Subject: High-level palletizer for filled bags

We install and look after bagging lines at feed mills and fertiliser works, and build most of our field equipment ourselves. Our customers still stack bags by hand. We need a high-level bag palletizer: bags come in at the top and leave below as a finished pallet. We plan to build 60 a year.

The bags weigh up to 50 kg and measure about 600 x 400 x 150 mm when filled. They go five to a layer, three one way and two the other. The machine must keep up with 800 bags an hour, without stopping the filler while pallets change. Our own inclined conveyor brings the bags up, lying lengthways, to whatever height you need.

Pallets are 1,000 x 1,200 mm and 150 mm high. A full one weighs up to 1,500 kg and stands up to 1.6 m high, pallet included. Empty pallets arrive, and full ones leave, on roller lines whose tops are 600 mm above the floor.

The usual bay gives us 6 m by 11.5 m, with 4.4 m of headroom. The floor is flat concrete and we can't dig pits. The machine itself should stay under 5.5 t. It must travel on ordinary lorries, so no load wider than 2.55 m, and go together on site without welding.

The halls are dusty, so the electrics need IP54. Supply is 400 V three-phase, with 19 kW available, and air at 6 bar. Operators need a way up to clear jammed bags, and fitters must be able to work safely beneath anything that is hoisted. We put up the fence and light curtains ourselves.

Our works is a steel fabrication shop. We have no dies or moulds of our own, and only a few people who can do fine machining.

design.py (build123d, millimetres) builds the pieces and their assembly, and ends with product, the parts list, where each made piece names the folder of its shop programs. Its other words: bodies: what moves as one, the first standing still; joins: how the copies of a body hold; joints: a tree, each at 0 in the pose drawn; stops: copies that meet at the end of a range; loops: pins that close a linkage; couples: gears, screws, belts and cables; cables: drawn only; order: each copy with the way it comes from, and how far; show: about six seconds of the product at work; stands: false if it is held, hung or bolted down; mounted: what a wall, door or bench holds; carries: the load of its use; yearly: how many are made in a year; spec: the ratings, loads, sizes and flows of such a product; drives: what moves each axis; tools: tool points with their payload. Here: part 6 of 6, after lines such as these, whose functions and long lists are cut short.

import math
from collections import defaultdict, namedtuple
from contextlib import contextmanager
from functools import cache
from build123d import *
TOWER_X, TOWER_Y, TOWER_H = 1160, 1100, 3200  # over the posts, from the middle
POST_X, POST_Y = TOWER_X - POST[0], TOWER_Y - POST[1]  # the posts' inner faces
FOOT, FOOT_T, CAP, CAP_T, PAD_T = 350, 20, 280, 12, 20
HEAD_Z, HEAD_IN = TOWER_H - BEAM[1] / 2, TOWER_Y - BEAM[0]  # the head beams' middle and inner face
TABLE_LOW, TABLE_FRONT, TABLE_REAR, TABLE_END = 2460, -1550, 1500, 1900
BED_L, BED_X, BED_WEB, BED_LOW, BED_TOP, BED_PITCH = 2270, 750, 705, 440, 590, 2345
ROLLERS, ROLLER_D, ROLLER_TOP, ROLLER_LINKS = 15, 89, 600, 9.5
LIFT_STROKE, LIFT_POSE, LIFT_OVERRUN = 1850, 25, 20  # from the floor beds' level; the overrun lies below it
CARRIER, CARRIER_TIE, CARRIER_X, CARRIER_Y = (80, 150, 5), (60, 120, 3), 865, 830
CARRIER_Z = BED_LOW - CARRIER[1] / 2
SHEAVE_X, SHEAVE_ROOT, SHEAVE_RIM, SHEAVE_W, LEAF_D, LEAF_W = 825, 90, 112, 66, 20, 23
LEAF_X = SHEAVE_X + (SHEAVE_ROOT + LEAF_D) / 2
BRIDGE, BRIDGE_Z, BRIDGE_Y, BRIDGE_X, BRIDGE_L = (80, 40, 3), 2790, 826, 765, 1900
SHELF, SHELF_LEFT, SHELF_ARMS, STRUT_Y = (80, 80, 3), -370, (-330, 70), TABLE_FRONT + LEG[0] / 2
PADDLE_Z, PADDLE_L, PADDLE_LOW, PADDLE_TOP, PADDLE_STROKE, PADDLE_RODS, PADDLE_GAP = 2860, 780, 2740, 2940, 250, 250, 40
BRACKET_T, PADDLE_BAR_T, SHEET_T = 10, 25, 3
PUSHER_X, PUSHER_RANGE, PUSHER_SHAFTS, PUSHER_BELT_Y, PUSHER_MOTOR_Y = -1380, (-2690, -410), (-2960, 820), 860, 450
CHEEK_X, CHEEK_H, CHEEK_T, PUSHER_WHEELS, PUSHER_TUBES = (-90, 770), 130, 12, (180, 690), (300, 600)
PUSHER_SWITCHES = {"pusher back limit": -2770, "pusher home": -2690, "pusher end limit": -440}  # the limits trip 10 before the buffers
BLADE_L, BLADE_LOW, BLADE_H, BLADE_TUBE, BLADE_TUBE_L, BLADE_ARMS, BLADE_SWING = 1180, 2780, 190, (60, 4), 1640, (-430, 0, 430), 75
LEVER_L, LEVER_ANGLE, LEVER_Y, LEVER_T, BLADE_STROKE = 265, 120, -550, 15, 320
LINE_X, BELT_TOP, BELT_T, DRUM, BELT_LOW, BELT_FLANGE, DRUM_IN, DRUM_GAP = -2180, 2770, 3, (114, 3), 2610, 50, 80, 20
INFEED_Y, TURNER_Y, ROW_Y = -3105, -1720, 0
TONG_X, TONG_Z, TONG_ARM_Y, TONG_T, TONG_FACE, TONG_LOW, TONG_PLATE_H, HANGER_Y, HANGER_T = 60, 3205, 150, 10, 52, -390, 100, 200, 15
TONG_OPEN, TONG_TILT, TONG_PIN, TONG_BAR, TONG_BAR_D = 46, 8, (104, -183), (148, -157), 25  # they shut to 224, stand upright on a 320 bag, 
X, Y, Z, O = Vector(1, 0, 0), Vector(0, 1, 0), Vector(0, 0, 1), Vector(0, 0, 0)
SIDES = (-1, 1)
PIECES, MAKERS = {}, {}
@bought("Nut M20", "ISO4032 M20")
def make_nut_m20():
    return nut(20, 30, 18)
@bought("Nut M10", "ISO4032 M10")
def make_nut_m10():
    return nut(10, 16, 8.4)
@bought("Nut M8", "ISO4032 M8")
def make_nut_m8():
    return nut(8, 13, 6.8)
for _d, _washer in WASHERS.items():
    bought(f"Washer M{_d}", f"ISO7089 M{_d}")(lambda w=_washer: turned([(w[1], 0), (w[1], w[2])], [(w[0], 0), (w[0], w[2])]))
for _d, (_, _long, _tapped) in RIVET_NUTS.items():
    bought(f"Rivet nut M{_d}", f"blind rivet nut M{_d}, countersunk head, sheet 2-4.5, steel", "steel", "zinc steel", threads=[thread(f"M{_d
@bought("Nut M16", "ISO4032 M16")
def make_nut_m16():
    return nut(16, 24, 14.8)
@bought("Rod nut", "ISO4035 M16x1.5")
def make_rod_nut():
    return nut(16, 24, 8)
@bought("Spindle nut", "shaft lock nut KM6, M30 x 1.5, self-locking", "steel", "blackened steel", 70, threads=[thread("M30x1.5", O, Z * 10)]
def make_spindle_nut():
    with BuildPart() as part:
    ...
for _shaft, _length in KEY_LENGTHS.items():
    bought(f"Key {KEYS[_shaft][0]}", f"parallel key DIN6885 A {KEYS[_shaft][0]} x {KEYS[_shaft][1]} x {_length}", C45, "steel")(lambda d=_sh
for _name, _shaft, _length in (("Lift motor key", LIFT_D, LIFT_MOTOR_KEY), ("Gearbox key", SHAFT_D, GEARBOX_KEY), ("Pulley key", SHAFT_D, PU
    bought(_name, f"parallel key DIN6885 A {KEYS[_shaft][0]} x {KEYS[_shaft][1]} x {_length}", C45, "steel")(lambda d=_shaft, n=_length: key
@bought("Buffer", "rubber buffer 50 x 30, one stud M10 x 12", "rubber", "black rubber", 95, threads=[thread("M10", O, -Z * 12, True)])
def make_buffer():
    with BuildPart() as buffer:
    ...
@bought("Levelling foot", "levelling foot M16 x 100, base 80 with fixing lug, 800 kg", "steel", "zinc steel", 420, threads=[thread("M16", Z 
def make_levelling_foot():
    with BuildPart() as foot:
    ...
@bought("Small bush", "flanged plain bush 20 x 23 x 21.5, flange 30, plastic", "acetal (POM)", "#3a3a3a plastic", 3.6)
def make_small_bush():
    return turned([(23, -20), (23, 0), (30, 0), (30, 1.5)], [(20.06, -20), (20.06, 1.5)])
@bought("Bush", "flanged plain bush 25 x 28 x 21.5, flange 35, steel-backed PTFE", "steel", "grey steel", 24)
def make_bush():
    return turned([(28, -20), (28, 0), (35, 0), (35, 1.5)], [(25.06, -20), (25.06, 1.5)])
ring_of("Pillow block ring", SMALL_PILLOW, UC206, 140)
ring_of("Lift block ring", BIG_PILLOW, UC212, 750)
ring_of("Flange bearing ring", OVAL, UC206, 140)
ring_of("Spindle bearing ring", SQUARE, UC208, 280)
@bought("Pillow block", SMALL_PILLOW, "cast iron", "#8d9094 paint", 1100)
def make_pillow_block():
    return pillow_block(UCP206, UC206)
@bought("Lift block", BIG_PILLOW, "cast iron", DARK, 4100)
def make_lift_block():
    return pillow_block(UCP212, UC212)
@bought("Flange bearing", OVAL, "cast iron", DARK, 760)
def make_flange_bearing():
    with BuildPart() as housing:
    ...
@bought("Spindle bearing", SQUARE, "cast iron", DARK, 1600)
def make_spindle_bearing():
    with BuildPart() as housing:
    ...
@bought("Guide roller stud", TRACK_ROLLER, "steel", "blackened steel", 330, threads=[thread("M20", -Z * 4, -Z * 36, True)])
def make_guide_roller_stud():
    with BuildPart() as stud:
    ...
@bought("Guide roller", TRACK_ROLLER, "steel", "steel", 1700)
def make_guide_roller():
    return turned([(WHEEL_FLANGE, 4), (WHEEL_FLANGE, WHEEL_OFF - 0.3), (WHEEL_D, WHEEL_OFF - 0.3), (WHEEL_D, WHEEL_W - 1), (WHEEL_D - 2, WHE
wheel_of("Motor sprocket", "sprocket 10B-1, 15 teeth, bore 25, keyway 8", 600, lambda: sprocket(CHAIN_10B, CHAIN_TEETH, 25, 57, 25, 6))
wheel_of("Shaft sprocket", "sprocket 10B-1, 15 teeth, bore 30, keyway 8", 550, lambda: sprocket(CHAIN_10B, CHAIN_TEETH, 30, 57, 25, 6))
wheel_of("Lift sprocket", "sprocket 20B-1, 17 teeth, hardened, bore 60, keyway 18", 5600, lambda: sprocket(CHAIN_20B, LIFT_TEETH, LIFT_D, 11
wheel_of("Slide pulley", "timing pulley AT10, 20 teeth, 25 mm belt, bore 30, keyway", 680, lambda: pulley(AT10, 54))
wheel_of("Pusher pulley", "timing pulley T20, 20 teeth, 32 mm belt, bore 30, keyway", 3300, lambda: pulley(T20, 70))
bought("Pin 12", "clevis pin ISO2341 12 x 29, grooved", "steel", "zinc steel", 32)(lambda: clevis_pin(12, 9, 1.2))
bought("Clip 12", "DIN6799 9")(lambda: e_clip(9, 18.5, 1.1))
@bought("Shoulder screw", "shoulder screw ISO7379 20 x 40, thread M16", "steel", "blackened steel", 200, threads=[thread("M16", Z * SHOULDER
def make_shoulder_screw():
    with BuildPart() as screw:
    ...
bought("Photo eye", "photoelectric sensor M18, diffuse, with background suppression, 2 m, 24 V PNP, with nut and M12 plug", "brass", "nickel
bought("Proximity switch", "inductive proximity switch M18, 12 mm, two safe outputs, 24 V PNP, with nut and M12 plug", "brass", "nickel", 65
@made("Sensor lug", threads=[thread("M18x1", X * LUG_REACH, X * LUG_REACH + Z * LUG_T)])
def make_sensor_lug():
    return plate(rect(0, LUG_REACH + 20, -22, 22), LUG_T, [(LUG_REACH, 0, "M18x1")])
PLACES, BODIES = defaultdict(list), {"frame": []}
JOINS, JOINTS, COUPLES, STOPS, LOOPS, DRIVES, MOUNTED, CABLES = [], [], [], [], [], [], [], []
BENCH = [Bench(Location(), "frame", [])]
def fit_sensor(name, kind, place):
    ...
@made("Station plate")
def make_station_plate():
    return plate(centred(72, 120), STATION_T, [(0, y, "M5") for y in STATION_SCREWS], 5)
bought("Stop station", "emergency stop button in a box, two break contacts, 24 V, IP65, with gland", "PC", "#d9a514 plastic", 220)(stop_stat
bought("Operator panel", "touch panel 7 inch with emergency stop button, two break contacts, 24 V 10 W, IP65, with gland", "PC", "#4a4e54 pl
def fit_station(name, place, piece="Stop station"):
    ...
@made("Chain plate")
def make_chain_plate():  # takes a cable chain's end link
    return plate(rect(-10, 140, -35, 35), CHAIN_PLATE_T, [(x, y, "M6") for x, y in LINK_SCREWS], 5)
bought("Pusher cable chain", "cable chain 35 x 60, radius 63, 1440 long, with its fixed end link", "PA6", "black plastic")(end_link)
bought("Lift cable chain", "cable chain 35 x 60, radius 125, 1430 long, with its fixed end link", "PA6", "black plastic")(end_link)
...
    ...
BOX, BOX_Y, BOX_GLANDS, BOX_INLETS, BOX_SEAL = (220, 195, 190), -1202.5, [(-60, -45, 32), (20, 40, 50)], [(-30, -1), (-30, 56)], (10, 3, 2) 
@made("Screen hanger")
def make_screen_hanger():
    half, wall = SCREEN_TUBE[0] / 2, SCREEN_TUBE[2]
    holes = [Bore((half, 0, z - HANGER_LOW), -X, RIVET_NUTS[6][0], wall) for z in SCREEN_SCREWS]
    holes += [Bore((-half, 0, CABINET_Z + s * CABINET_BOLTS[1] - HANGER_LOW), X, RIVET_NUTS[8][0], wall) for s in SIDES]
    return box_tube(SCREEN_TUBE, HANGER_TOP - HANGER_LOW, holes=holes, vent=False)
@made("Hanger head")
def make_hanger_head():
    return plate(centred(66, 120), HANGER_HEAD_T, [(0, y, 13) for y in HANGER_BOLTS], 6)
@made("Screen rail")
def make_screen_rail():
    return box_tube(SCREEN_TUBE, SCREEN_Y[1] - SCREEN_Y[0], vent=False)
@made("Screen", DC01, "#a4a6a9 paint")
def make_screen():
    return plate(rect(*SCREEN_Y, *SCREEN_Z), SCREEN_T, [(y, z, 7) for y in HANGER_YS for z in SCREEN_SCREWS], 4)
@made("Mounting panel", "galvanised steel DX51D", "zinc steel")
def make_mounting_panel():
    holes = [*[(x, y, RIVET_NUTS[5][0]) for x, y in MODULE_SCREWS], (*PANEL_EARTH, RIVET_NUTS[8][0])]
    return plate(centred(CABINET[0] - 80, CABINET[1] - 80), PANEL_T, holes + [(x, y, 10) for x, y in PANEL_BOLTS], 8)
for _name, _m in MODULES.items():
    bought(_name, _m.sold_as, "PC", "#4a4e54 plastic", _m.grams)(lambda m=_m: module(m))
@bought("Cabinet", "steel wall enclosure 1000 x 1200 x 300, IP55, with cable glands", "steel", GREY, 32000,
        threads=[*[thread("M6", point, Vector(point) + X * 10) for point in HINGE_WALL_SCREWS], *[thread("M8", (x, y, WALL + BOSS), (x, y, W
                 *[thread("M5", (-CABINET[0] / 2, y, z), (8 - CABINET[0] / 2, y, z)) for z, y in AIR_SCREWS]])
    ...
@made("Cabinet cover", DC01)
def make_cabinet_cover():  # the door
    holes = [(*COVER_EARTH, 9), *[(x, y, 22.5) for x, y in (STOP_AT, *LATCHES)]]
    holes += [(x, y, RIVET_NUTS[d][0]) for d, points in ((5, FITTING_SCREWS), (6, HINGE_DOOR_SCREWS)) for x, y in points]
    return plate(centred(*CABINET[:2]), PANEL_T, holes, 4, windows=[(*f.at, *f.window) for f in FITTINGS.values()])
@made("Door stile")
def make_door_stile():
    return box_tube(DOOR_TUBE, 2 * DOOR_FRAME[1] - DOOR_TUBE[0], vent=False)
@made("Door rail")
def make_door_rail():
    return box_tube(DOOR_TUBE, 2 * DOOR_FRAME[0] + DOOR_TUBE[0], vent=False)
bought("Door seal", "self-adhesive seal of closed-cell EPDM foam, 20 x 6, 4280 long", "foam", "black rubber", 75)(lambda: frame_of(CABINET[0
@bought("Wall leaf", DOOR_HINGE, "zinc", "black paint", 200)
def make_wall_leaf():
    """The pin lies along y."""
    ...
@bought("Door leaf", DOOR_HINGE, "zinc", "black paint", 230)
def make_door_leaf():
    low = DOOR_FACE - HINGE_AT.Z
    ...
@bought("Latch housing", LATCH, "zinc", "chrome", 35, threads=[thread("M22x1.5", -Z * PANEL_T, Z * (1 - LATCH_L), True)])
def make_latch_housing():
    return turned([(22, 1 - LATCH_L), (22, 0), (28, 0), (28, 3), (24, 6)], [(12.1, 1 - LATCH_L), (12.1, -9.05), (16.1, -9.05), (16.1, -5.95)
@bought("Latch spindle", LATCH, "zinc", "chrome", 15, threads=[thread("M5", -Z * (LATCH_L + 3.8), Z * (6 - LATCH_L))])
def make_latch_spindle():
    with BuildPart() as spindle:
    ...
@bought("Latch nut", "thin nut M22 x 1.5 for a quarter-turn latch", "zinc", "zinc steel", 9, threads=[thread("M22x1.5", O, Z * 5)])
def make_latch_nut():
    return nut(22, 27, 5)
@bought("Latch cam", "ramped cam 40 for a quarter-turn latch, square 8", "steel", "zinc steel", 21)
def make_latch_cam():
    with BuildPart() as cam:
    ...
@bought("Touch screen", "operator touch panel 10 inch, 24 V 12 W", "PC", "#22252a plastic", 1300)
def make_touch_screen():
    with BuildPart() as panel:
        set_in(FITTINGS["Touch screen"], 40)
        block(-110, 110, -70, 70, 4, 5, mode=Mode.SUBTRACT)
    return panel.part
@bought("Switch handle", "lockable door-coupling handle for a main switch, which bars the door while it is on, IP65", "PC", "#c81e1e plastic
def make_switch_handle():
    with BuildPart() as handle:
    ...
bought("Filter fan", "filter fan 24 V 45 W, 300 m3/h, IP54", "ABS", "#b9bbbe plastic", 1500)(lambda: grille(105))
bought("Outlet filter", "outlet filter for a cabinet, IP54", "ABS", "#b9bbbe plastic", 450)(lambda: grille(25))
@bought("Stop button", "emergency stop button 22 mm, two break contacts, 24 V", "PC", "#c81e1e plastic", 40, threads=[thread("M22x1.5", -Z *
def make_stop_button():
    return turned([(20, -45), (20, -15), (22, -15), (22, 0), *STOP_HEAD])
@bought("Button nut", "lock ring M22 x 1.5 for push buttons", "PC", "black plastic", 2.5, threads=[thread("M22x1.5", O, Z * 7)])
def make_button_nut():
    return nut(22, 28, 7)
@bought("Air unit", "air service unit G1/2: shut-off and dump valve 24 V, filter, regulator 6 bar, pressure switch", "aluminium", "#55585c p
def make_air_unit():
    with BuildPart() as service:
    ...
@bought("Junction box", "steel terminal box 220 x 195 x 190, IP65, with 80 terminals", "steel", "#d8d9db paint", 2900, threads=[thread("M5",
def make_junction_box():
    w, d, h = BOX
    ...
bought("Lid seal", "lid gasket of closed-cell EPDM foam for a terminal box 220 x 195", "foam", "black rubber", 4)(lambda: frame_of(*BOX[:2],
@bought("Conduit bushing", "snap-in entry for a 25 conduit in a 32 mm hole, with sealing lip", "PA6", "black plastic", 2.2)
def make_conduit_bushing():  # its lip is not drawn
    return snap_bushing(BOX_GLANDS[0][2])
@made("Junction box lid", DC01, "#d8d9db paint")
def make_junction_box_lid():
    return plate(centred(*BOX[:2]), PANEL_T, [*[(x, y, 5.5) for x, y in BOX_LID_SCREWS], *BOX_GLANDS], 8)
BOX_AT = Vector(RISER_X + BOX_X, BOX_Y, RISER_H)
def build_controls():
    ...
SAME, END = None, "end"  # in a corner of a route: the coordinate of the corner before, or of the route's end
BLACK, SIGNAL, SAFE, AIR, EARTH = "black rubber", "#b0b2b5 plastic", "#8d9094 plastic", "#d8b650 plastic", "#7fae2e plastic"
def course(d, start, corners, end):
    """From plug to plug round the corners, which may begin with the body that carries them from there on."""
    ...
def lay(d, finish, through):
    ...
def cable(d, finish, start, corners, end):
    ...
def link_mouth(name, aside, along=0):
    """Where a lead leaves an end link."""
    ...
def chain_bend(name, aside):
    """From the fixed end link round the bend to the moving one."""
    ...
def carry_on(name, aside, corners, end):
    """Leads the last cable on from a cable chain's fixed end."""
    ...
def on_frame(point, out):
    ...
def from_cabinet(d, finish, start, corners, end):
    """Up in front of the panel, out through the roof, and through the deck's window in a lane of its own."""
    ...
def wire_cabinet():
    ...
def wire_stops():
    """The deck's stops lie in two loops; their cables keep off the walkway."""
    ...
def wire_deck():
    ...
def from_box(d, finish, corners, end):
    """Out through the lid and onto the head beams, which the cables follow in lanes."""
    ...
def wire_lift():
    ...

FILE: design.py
def wire_tower():
    right, left = [(TOWER_X - 50, SAME, SAME)], [(HEAD_POST_X, SAME, SAME), (SAME, HEAD_POST_Y, SAME)]
    from_box(12, BLACK, [*right, (SAME, END, SAME), (END, SAME, SAME)], "pusher")
    for name in PUSHER_SWITCHES:
        from_box(5, SAFE if "limit" in name else SIGNAL, [*left, (END, SAME, SAME), (END, SAME, END)], name)
    down = lambda y, z: [*right, (SAME, y, SAME), (1045, SAME, SAME), (SAME, SAME, z)]
    from_box(5, SIGNAL, [*down(800, END), (SAME, END, SAME), (END, SAME, SAME)], "lift top")
    from_box(5, SIGNAL, [*down(792, 2800), (SAME, END, SAME), (END, SAME, SAME)], "plates shut")
    from_box(5, SIGNAL, [*right, (SAME, TOWER_Y + 6, SAME), (SAME, SAME, TABLE_LOW + 60), (POST_X + 6, SAME, SAME), (SAME, SAME, TABLE_LOW - 8), (SAME, TABLE_REAR - 60, SAME), (END, SAME, SAME), (SAME, END, END)], "stack top")
    from_box(6, SAFE, [*down(-800, 2900), (POST_X + 40, 6 - POST_Y, SAME), (SAME, SAME, END), (END, END, SAME)], "outfeed stop")
    from_box(6, SAFE, [*right, (SAME, TOWER_Y + 6, SAME), (TOWER_X - 30, SAME, 2900), (SAME, SAME, END), (END, END, SAME)], "feed stop")
    stand, into_trough = Vector(PUSHER_X + PUSHER_TUBES[0], VALVE_Y, HEAD_Z + VALVE_Z), [(SAME, SAME, 2940), (SAME, 860, SAME), (END, SAME, SAME), (SAME, END, END)]
    to_valve = lambda k: ([(SAME, SAME, HEAD_Z), (SAME, VALVE_Y + 28 - 12 * k, SAME), (stand.X + 60, SAME, SAME), (SAME, SAME, END)], ("pusher", stand + Vector(2, 20 * k - 10, 25), X))
    from_box(6, SIGNAL, [*left, (-1230, SAME, SAME), (SAME, TOWER_Y + 6, SAME), *into_trough], link_mouth("pusher fixed", 6))
    carry_on("pusher", 6, *to_valve(0))
    from_cabinet(10, AIR, "air out", [(-1745, 300, SAME), (SAME, 950, SAME), (-TOWER_X - 8, SAME, SAME), *into_trough], link_mouth("pusher fixed", -4))
    carry_on("pusher", -4, *to_valve(1))
    for s in SIDES:
        lay(20, "black plastic", chain_bend("pusher", 20 * s))
    for k, (d, finish, port) in enumerate(((10, AIR, "blade front"), (5, SIGNAL, "blade switches"), (10, AIR, "blade rear"))):
        cable(d, finish, ("pusher", stand + Vector(14 * k - 74, 38, 35), Y), [(SAME, LEVER_Y - 80, SAME), (END, SAME, SAME), (END, END, stand.Z + 35)], port)
    bank = Vector(MANIFOLD_X, -BRIDGE_Y, BRIDGE_Z + BRIDGE[1] / 2)
    gland = BOX_AT + Vector(BOX_GLANDS[0][:2])  # the conduit holds the slide motor's cable and the valves' cable, which leave it at both ends
    inlet, mouth, terminals = gland + Z * (BOX[2] - 30), bank + Vector(-50, -94, 45), BOX_AT + Vector(BOX[0] / 2 - 45, BOX_GLANDS[0][1], 104)
    bends = course(25, on_frame(gland, Z), [(SAME, SAME, 3260), (-930, -1290, SAME), (-910, SAME, 3100), (-935, SAME, 2980), (-930, SAME, 2700), (-925, -960, 2700), (SAME, END, END)], on_frame(mouth, -X))[1:]
    lay(25, BLACK, [on_frame(inlet, Z), *bends])
    for d, aside in ((10, -5 * Y), (8, 5 * Y)):
        lay(d, BLACK, [on_frame(terminals + aside, -X), on_frame(inlet + (X - Z) * (inlet.Z - terminals.Z) + aside, -X), on_frame(inlet + aside, Z)])
    cable(10, BLACK, on_frame(mouth - 5 * Y, X), [(SHELF_LEFT - 40, SAME, SHELF_TOP), (SAME, END, SAME), (SAME, SAME, END)], "slide motor")
    lay(8, BLACK, [on_frame(mouth + 5 * Y, X), on_frame(bank + Vector(0, -38, 45), Y)])
    from_cabinet(10, AIR, "air out", [(-1670, -100, SAME), (SAME, -600, SAME), (-1110, SAME, SAME), (SAME, 8 - POST_Y, SAME), (SAME, SAME, END), (SAME, END, SAME)], on_frame(bank + Vector(-62, 0, 20), -X))
    for k, (name, port) in enumerate((n, p) for n in ("front", "end", "rear") for p in ("front", "rear", "switches")):
        lane, low = 6.5 * k - 26, bank.Z + 4
        run = {"front": [(-80, SAME, SAME)], "end": [(BRIDGE_X + lane, SAME, SAME), (SAME, -80, SAME)], "rear": [(BRIDGE_X + lane, SAME, SAME), (SAME, BRIDGE_Y + lane, SAME), (80, SAME, SAME)]}[name]
        cable(*((5, SIGNAL) if port == "switches" else (8, AIR)), on_frame(bank + Vector(62, -lane, 20), X), [(bank.X + 150, SAME, SAME), (bank.X + 200, SAME, low), *run, (SAME, SAME, END)], f"{name} paddle {port}")


def reeve_leaf_chains():
    """Each runs from the table under the carriage's right sheave and over its left one to the floor, and so keeps it level."""
    # Their upright runs, pinned to the anchors, are drawn as round cords
    for y in (-CARRIER_Y, CARRIER_Y):
        for x, z, out in ((LEAF_X, TABLE_LOW - 125, -Z), (-LEAF_X, FOOT_T + 125, Z)):
            lay(LEAF_D, "blackened steel", [("frame", Vector(x, y, z), out), ("lift", Vector(x, y, CARRIER_Z + LIFT_POSE), out)])


# ---------------------------------------------------------------- the machine
build_tower()
build_lift()
build_bridge(build_slide_plates())
for _sensor in SENSORS:
    fit_sensor(*_sensor)
build_platform()
build_stair()
for _conveyor in CONVEYORS:
    build_belt(*_conveyor)
build_turner()
build_head()
build_controls()
for _station in STATIONS:
    fit_station(*_station)
build_floor_bed("outfeed rollers", -BED_PITCH)
build_floor_bed("pallet feed rollers", BED_PITCH)
wire_cabinet()
wire_deck()
wire_stops()
wire_lift()
wire_tower()
reeve_leaf_chains()

def copies(name):
    return [MAKERS[name]().located(place) for place in PLACES[name]]


if __name__ == "__main__":
    assembly = Compound(children=[
        *copies("Post foot"),  # Post foot
        *copies("Post"),  # Post
        *copies("Post cap"),  # Post cap
        *copies("Buffer stand"),  # Buffer stand
        *copies("Lift rail"),  # Lift rail
        *copies("Low tie"),  # Low tie
        *copies("Side table beam"),  # Side table beam
        *copies("Beam cap"),  # Beam cap
        *copies("Front table beam"),  # Front table beam
        *copies("Rear table beam"),  # Rear table beam
        *copies("Slide shaft pad"),  # Slide shaft pad
        *copies("Bridge stool"),  # Bridge stool
        *copies("Stool cap"),  # Stool cap
        *copies("Buffer pad"),  # Buffer pad
        *copies("Strut stool"),  # Strut stool
        *copies("Strut cap"),  # Strut cap
        *copies("Bearer pad"),  # Bearer pad
        *copies("Lift block pad"),  # Lift block pad
        *copies("Chain hanger"),  # Chain hanger
        *copies("Idler bracket"),  # Idler bracket
        *copies("Lock sleeve"),  # Lock sleeve
        *copies("Chain arm"),  # Chain arm
        *copies("Chain plate"),  # Chain plate
        *copies("Motor column"),  # Motor column
        *copies("Column cap"),  # Column cap
        *copies("Torque arm pad"),  # Torque arm pad
        *copies("Column tie"),  # Column tie
        *copies("Riser duct"),  # Riser duct
        *copies("Riser cap"),  # Riser cap
        *copies("Cable bushing"),  # Cable bushing
        *copies("Rivet nut M8"),  # Rivet nut M8
        *copies("Earth lug"),  # Earth lug
        *copies("Bolt M8x16"),  # Bolt M8x16
        *copies("Sensor lug"),  # Sensor lug
        *copies("Eye bracket"),  # Eye bracket
        *copies("Station plate"),  # Station plate
        *copies("Slide rail"),  # Slide rail
        *copies("Sunk screw M8x45"),  # Sunk screw M8x45
        *copies("Transfer bearer"),  # Transfer bearer
        *copies("Bearer plate"),  # Bearer plate
        *copies("Bearer knee"),  # Bearer knee
        *copies("Rivet nut M6"),  # Rivet nut M6
        *copies("Bolt M12x25"),  # Bolt M12x25
        *copies("Lift shaft"),  # Lift shaft
        *copies("Lift block"),  # Lift block
        *copies("Lift block ring"),  # Lift block ring
        *copies("Grub screw M10x10"),  # Grub screw M10x10
        *copies("Key 18"),  # Key 18
        *copies("Lift sprocket"),  # Lift sprocket
        *copies("Lift motor key"),  # Lift motor key
        *copies("Washer M16"),  # Washer M16
        *copies("Bolt M16x60"),  # Bolt M16x60
        *copies("Lift motor"),  # Lift motor
        *copies("Lift motor shaft"),  # Lift motor shaft
        *copies("Lift torque arm"),  # Lift torque arm
        *copies("Bolt M20x45"),  # Bolt M20x45
        *copies("Bolt M20x60"),  # Bolt M20x60
        *copies("Idler hub"),  # Idler hub
        *copies("Idler sprocket"),  # Idler sprocket
        *copies("Bolt M20x80"),  # Bolt M20x80
        *copies("Nut M20"),  # Nut M20
        *copies("Leaf chain anchor"),  # Leaf chain anchor
        *copies("Buffer"),  # Buffer
        *copies("Carrier beam"),  # Carrier beam
        *copies("Carrier tie"),  # Carrier tie
        *copies("Chain anchor"),  # Chain anchor
        *copies("Corner nut plate"),  # Corner nut plate
        *copies("Bed side"),  # Bed side
        *copies("Bed end"),  # Bed end
        *copies("Bed tie"),  # Bed tie
        *copies("Bed motor bracket"),  # Bed motor bracket
        *copies("Pallet guide post"),  # Pallet guide post
        *copies("Eye post"),  # Eye post
        *copies("Sheave"),  # Sheave
        *copies("Bush"),  # Bush
        *copies("Sheave pin"),  # Sheave pin
        *copies("Bed motor plate"),  # Bed motor plate
        *copies("Washer M10"),  # Washer M10
        *copies("Bolt M10x25"),  # Bolt M10x25
        *copies("Bed motor"),  # Bed motor
        *copies("Bed motor shaft"),  # Bed motor shaft
        *copies("Bolt M8x25"),  # Bolt M8x25
        *copies("Motor sprocket"),  # Motor sprocket
        *copies("Grub screw M6x10"),  # Grub screw M6x10
        *copies("Roller axle"),  # Roller axle
        *copies("Roller"),  # Roller
        *copies("Bolt M10x20"),  # Bolt M10x20
        *copies("Roller chain"),  # Roller chain
        *copies("Chain cover"),  # Chain cover
        *copies("Cover end"),  # Cover end
        *copies("Cap screw M6x16"),  # Cap screw M6x16
        *copies("Photo eye"),  # Photo eye
        *copies("Pallet guide"),  # Pallet guide
        *copies("Guide horn"),  # Guide horn
        *copies("Guide arm"),  # Guide arm
        *copies("Tube plug"),  # Tube plug
        *copies("Bolt M10x30"),  # Bolt M10x30
        *copies("Moving end link"),  # Moving end link
        *copies("Cap screw M6x12"),  # Cap screw M6x12
        *copies("Corner plate"),  # Corner plate
        *copies("Switch flag"),  # Switch flag
        *copies("Guide roller"),  # Guide roller
        *copies("Guide roller stud"),  # Guide roller stud
        *copies("Lift chain"),  # Lift chain
        *copies("Anchor pin"),  # Anchor pin
        *copies("Pin keeper"),  # Pin keeper
        *copies("Leaf chain"),  # Leaf chain
        *copies("Lift cable chain"),  # Lift cable chain
        *copies("Lock pin"),  # Lock pin
        *copies("Clamping lever"),  # Clamping lever
        *copies("Glide"),  # Glide
        *copies("Slide sheet"),  # Slide sheet
        *copies("Slide end bar"),  # Slide end bar
        *copies("Slide rib"),  # Slide rib
        *copies("Slide belt holder"),  # Slide belt holder
        *copies("Nose pad"),  # Nose pad
        *copies("Bolt M8x30"),  # Bolt M8x30
        *copies("Slide belt clamp"),  # Slide belt clamp
        *copies("Cap screw M5x20"),  # Cap screw M5x20
        *copies("Slide shaft"),  # Slide shaft
        *copies("Key 8"),  # Key 8
        *copies("Shaft sprocket"),  # Shaft sprocket
        *copies("Pillow block"),  # Pillow block
        *copies("Pillow block ring"),  # Pillow block ring
        *copies("Grub screw M6x6"),  # Grub screw M6x6
        *copies("Slide pulley"),  # Slide pulley
        *copies("Washer M14"),  # Washer M14
        *copies("Bolt M14x35"),  # Bolt M14x35
        *copies("Slide belt"),  # Slide belt
        *copies("Long bridge"),  # Long bridge
        *copies("Short bridge"),  # Short bridge
        *copies("Paddle bracket"),  # Paddle bracket
        *copies("Shelf arm"),  # Shelf arm
        *copies("Motor shelf"),  # Motor shelf
        *copies("Shelf strut"),  # Shelf strut
        *copies("Shelf cap"),  # Shelf cap
        *copies("Slide motor plate"),  # Slide motor plate
        *copies("Paddle cylinder"),  # Paddle cylinder
        *copies("Paddle cylinder rod"),  # Paddle cylinder rod
        *copies("Cap screw M8x25"),  # Cap screw M8x25
        *copies("Linear bearing"),  # Linear bearing
        *copies("Rod nut"),  # Rod nut
        *copies("Paddle bar"),  # Paddle bar
        *copies("Paddle"),  # Paddle
        *copies("Guide rod"),  # Guide rod
        *copies("Stop collar"),  # Stop collar
        *copies("Slide motor"),  # Slide motor
        *copies("Slide motor shaft"),  # Slide motor shaft
        *copies("Rivet nut M5"),  # Rivet nut M5
        *copies("Valve bank"),  # Valve bank
        *copies("Bolt M12x20"),  # Bolt M12x20
        *copies("Slide chain"),  # Slide chain
        *copies("Transfer plate"),  # Transfer plate
        *copies("Sunk screw M6x20"),  # Sunk screw M6x20
        *copies("Proximity switch"),  # Proximity switch
        *copies("Deck foot"),  # Deck foot
        *copies("Deck leg"),  # Deck leg
        *copies("Rivet nut M12"),  # Rivet nut M12
        *copies("Near right deck beam"),  # Near right deck beam
        *copies("Far right deck beam"),  # Far right deck beam
        *copies("Rear deck beam"),  # Rear deck beam
        *copies("Left deck beam"),  # Left deck beam
        *copies("Stair beam"),  # Stair beam
        *copies("Front deck beam"),  # Front deck beam
        *copies("Notch beam"),  # Notch beam
        *copies("Cross deck beam"),  # Cross deck beam
        *copies("Landing joist"),  # Landing joist
        *copies("Joist"),  # Joist
        *copies("Corner gusset"),  # Corner gusset
        *copies("Gusset"),  # Gusset
        *copies("Stair pad"),  # Stair pad
        *copies("Front deck plate"),  # Front deck plate
        *copies("Infeed deck plate"),  # Infeed deck plate
        *copies("Turner deck plate"),  # Turner deck plate
        *copies("Rear deck plate"),  # Rear deck plate
        *copies("Kick plate"),  # Kick plate
        *copies("Rail foot"),  # Rail foot
        *copies("Rail spigot"),  # Rail spigot
        *copies("Bolt M12x30"),  # Bolt M12x30
        *copies("Rail post"),  # Rail post
        *copies("Rail cap"),  # Rail cap
        *copies("Long rail bar"),  # Long rail bar
        *copies("Rear rail bar"),  # Rear rail bar
        *copies("Short rail sill"),  # Short rail sill
        *copies("Short rail bar"),  # Short rail bar
        *copies("Screen rail"),  # Screen rail
        *copies("Screen hanger"),  # Screen hanger
        *copies("Hanger head"),  # Hanger head
        *copies("Stair head plate"),  # Stair head plate
        *copies("Stringer"),  # Stringer
        *copies("Stair foot"),  # Stair foot
        *copies("Tread"),  # Tread
        *copies("Stair post"),  # Stair post
        *copies("Stair sill"),  # Stair sill
        *copies("Stair bar"),  # Stair bar
        *copies("Bolt M16x30"),  # Bolt M16x30
        *copies("Leg head"),  # Leg head
        *copies("Belt leg"),  # Belt leg
        *copies("Leg gusset"),  # Leg gusset
        *copies("Leg nut"),  # Leg nut
        *copies("Infeed stand tie"),  # Infeed stand tie
        *copies("Infeed stand rail"),  # Infeed stand rail
        *copies("Levelling foot"),  # Levelling foot
        *copies("Nut M16"),  # Nut M16
        *copies("Infeed belt side"),  # Infeed belt side
        *copies("Take up lug"),  # Take up lug
        *copies("Bearing stop"),  # Bearing stop
        *copies("Torque stud"),  # Torque stud
        *copies("Infeed belt bed"),  # Infeed belt bed
        *copies("Bolt M6x16"),  # Bolt M6x16
        *copies("Nut plate"),  # Nut plate
        *copies("Infeed tail shaft"),  # Infeed tail shaft
        *copies("Infeed drum tube"),  # Infeed drum tube
        *copies("Drum disc"),  # Drum disc
        *copies("Infeed drive shaft"),  # Infeed drive shaft
        *copies("Cap screw M8x12"),  # Cap screw M8x12
        *copies("Flange bearing"),  # Flange bearing
        *copies("Flange bearing ring"),  # Flange bearing ring
        *copies("Bolt M14x30"),  # Bolt M14x30
        *copies("Bolt M10x60"),  # Bolt M10x60
        *copies("Nut M10"),  # Nut M10
        *copies("Portal bar"),  # Portal bar
        *copies("Portal post"),  # Portal post
        *copies("Post plate"),  # Post plate
        *copies("Bag guide"),  # Bag guide
        *copies("Guide hanger"),  # Guide hanger
        *copies("Gearbox key"),  # Gearbox key
        *copies("Infeed belt motor"),  # Infeed belt motor
        *copies("Infeed belt motor shaft"),  # Infeed belt motor shaft
        *copies("Infeed belt"),  # Infeed belt
        *copies("Bolt M8x20"),  # Bolt M8x20
        *copies("Nut M8"),  # Nut M8
        *copies("Wide stand tie"),  # Wide stand tie
        *copies("Wide stand rail"),  # Wide stand rail
        *copies("Wide belt side"),  # Wide belt side
        *copies("Wide belt bed"),  # Wide belt bed
        *copies("Wide tail shaft"),  # Wide tail shaft
        *copies("Wide drum tube"),  # Wide drum tube
        *copies("Wide drive shaft"),  # Wide drive shaft
        *copies("Wide belt motor"),  # Wide belt motor
        *copies("Wide belt motor shaft"),  # Wide belt motor shaft
        *copies("Wide belt"),  # Wide belt
        *copies("Row stop"),  # Row stop
        *copies("Row stop foot"),  # Row stop foot
        *copies("Washer M8"),  # Washer M8
        *copies("Gantry cross beam"),  # Gantry cross beam
        *copies("Gantry side beam"),  # Gantry side beam
        *copies("Gantry bridge"),  # Gantry bridge
        *copies("Turner plate"),  # Turner plate
        *copies("Gantry post"),  # Gantry post
        *copies("Spindle"),  # Spindle
        *copies("Spindle bearing"),  # Spindle bearing
        *copies("Spindle bearing ring"),  # Spindle bearing ring
        *copies("Grub screw M8x8"),  # Grub screw M8x8
        *copies("Key 12"),  # Key 12
        *copies("Turner motor"),  # Turner motor
        *copies("Turner motor shaft"),  # Turner motor shaft
        *copies("Bolt M12x35"),  # Bolt M12x35
        *copies("Spindle nut"),  # Spindle nut
        *copies("Crosshead"),  # Crosshead
        *copies("Tong hanger"),  # Tong hanger
        *copies("Tong hub"),  # Tong hub
        *copies("Tong arm"),  # Tong arm
        *copies("Tong bar"),  # Tong bar
        *copies("Tong lug"),  # Tong lug
        *copies("Tong plate"),  # Tong plate
        *copies("Tong gear"),  # Tong gear
        *copies("Small bush"),  # Small bush
        *copies("Tong axle"),  # Tong axle
        *copies("Bolt M10x35"),  # Bolt M10x35
        *copies("Tong cylinder"),  # Tong cylinder
        *copies("Tong cylinder rod"),  # Tong cylinder rod
        *copies("Pin 12"),  # Pin 12
        *copies("Clip 12"),  # Clip 12
        *copies("Valve"),  # Valve
        *copies("Turner guard"),  # Turner guard
        *copies("Long head beam"),  # Long head beam
        *copies("End head beam"),  # End head beam
        *copies("Head pad"),  # Head pad
        *copies("Head post"),  # Head post
        *copies("Head foot"),  # Head foot
        *copies("Track"),  # Track
        *copies("Bearing pad"),  # Bearing pad
        *copies("Stop pad"),  # Stop pad
        *copies("Torque lug"),  # Torque lug
        *copies("Idler stub"),  # Idler stub
        *copies("Drive stub"),  # Drive stub
        *copies("Trough hanger"),  # Trough hanger
        *copies("Chain trough"),  # Chain trough
        *copies("Pusher cable chain"),  # Pusher cable chain
        *copies("Cheek"),  # Cheek
        *copies("Pusher tube"),  # Pusher tube
        *copies("Pusher belt holder"),  # Pusher belt holder
        *copies("Cylinder stand"),  # Cylinder stand
        *copies("Valve stand"),  # Valve stand
        *copies("Valve shelf"),  # Valve shelf
        *copies("Cap screw M5x16"),  # Cap screw M5x16
        *copies("Blade tube"),  # Blade tube
        *copies("Blade arm"),  # Blade arm
        *copies("Blade lever"),  # Blade lever
        *copies("Blade"),  # Blade
        *copies("Blade journal"),  # Blade journal
        *copies("Blade cylinder"),  # Blade cylinder
        *copies("Blade cylinder rod"),  # Blade cylinder rod
        *copies("Shoulder screw"),  # Shoulder screw
        *copies("Pusher belt clamp"),  # Pusher belt clamp
        *copies("Stop angle"),  # Stop angle
        *copies("Pusher shaft"),  # Pusher shaft
        *copies("Pulley key"),  # Pulley key
        *copies("Pusher pulley"),  # Pusher pulley
        *copies("Pusher motor"),  # Pusher motor
        *copies("Pusher motor shaft"),  # Pusher motor shaft
        *copies("Pusher belt"),  # Pusher belt
        *copies("Screen"),  # Screen
        *copies("Cabinet"),  # Cabinet
        *copies("Mounting panel"),  # Mounting panel
        *copies("Main switch"),  # Main switch
        *copies("Breaker bank"),  # Breaker bank
        *copies("Control breaker"),  # Control breaker
        *copies("Contactor"),  # Contactor
        *copies("Safety relay"),  # Safety relay
        *copies("Power supply"),  # Power supply
        *copies("Lift inverter"),  # Lift inverter
        *copies("Layer inverter"),  # Layer inverter
        *copies("Servo drive"),  # Servo drive
        *copies("Controller"),  # Controller
        *copies("Brake resistor"),  # Brake resistor
        *copies("Inverter"),  # Inverter
        *copies("Terminal rail"),  # Terminal rail
        *copies("Air unit"),  # Air unit
        *copies("Cap screw M5x10"),  # Cap screw M5x10
        *copies("Cabinet cover"),  # Cabinet cover
        *copies("Door rail"),  # Door rail
        *copies("Door stile"),  # Door stile
        *copies("Door seal"),  # Door seal
        *copies("Cap screw M8x16"),  # Cap screw M8x16
        *copies("Touch screen"),  # Touch screen
        *copies("Filter fan"),  # Filter fan
        *copies("Outlet filter"),  # Outlet filter
        *copies("Stop button"),  # Stop button
        *copies("Button nut"),  # Button nut
        *copies("Latch housing"),  # Latch housing
        *copies("Latch spindle"),  # Latch spindle
        *copies("Latch nut"),  # Latch nut
        *copies("Latch cam"),  # Latch cam
        *copies("Cap screw M5x8"),  # Cap screw M5x8
        *copies("Wall leaf"),  # Wall leaf
        *copies("Door leaf"),  # Door leaf
        *copies("Switch handle"),  # Switch handle
        *copies("Junction box"),  # Junction box
        *copies("Cap screw M6x10"),  # Cap screw M6x10
        *copies("Junction box lid"),  # Junction box lid
        *copies("Lid seal"),  # Lid seal
        *copies("Conduit bushing"),  # Conduit bushing
        *copies("Stop station"),  # Stop station
        *copies("Cap screw M5x12"),  # Cap screw M5x12
        *copies("Operator panel"),  # Operator panel
        *copies("Bed leg"),  # Bed leg
        *copies("Bed cross brace"),  # Bed cross brace
        *copies("Bed long brace"),  # Bed long brace
    ])

LAYER, LAYER_DROP, LAYING = (1000, 1200), 150, 1450  # a layer of five bags; the lift's height as it is laid
PUSHED = -LAYER[0] / 2 - BLADE_FACE - SHEET_T - PUSHER_X
SQUARED = [bridge - BRIDGE[0] / 2 - BRACKET_T - PADDLE_GAP - PADDLE_BAR_T - SHEET_T - side / 2 for bridge, side in zip((BRIDGE_X, BRIDGE_Y), LAYER)]
product = {
    "name": "High-level bag palletizer",
    "yearly": 60,
    "pieces": PIECES,
    "bodies": BODIES,
    "joins": JOINS,
    "joints": JOINTS,
    "stops": STOPS,
    "loops": LOOPS,
    "couples": COUPLES,
    "drives": DRIVES,
    "tools": [
        {"on": "Tong plate-2", "at": [LINE_X, TURNER_Y, TONG_Z + TONG_LOW + TONG_PLATE_H / 2], "payload_kg": 50},  # the bag is turned lying on the belt, not lifted
        {"on": "Roller axle-8", "at": [0, 0, ROLLER_TOP + LIFT_POSE], "payload_kg": 1500},  # the pallet lies on several rollers
        {"on": "Blade-1", "at": [PUSHER_X + BLADE_FACE + SHEET_T, 0, BLADE_LOW + BLADE_H / 2], "payload_kg": 250}],  # the layer is pushed, not lifted
    # Supply: 400 V three-phase, 50 A, through the main switch; two contactors in series feed the breakers, and these the drives.
    #   Lift, 7.5 kW 15 A: lift inverter 18 A, 4 x 4 mm2. Pusher and slide plates, 2.2 kW 4.8 A: layer inverters 5.6 A. Turner, 1.5 kW 4.5 A: servo drive, power and encoder cable.
    #   Inverters 1 to 6, 4.1 A, 4 x 1.5 mm2: infeed belt 1.9 A, turner belt and row belt 2.6 A, the three roller beds 1.9 A.
    #   The brakes of lift, pusher, slide plates, turner and roller beds hang on their drives' safe brake outputs; brake and encoder cores are in the motor's hybrid cable.
    #   The tower's motors are reached by one power trunk through the riser, and from the junction box by a cable each; pusher and lift carriage through a cable chain each.
    #   Earth: panel, door, platform and tower have a lead, a lug and a bolt each; motors, carriage and floor beds are earthed by the motors' cables.
    # Control: 24 V, 10 A, from the power supply behind its own breaker: controller 1 A, two touch panels 1 A, safety relay and contactors 1.5 A, valves 1 A, sensors 1 A, filter fan 2 A.
    #   One fieldbus runs from the controller through all ten drives.
    #   Inputs: three belt eyes, lift low, lift top, stack top, pallet present, pallet leaving, two eyes on each floor bed, plates shut, pusher home, air pressure,
    #   and two reed switches on each of the five cylinders, by a lead to their valve's base and on in the valve's cable. Outputs: the valves of tongs, blade and paddles.
    # Safety: the relay reads, in two channels, eight stop buttons (cabinet; operator panel and stair head; both head posts; riser, outfeed and pallet feed),
    #   and by the safety trunk the final limits of lift and pusher, the two chain switches and the two lock pins. Its own leads take the torque off all ten drives,
    #   which cuts their brake outputs whatever the DC link holds, drop both contactors, and open the dump valve.
    # Air: 6 bar, 0.3 m3 a minute, from the air unit; a tube 10 each to the paddles and the pusher, and 8 to the turner.
    # The fence and light curtains, which the site adds, go into the safety relay's spare inputs. Air tubes stand among the cables
    "cables": CABLES,
    "order": BENCH[0].steps,
    "show": [
        {"move": {"lift": LAYING, "infeed belt": 900, "turner belt": 900, "blade": BLADE_SWING, "tongs": TONG_OPEN}, "seconds": 1.2},
        {"move": {"tongs": 0, "pusher": PUSHER_RANGE[0] - PUSHER_X + 40}, "seconds": 0.7},
        {"move": {"turner": 90}, "seconds": 0.5},
        {"move": {"tongs": TONG_OPEN, "blade": 0, "turner belt": 1800, "row belt": 900}, "seconds": 0.6},
        {"move": {"pusher": PUSHED, "turner": 0}, "seconds": 1},
        {"move": {"front paddle": SQUARED[1], "rear paddle": SQUARED[1], "end paddle": SQUARED[0]}, "seconds": 0.4},
        {"move": {"slide plates": 690}, "seconds": 0.6},
        {"move": {"lift": LAYING - LAYER_DROP, "front paddle": 0, "rear paddle": 0, "end paddle": 0, "pusher": 0, "tongs": 0}, "seconds": 0.4},
        {"move": {"slide plates": 0, "lift": -LIFT_POSE}, "seconds": 0.9},
        {"move": {"lift rollers": 720, "outfeed rollers": 720, "pallet feed rollers": 720}, "seconds": 0.7}],
    "carries": [{"on": [f"Roller-{k}" for k in range(4, 13)], "newtons": 15000}, {"on": ["Slide sheet-1", "Slide sheet-2"], "newtons": 2500}, {"on": ["Infeed deck plate-1"], "newtons": 3000}],
    "stands": False,
    "mounted": MOUNTED,
    "spec": {"grams": 4800000, "volts": 400, "watts": 19000, "ip": 54},  # the mass is an estimate, summed by assemblies; the IP number is that of the electrics
}
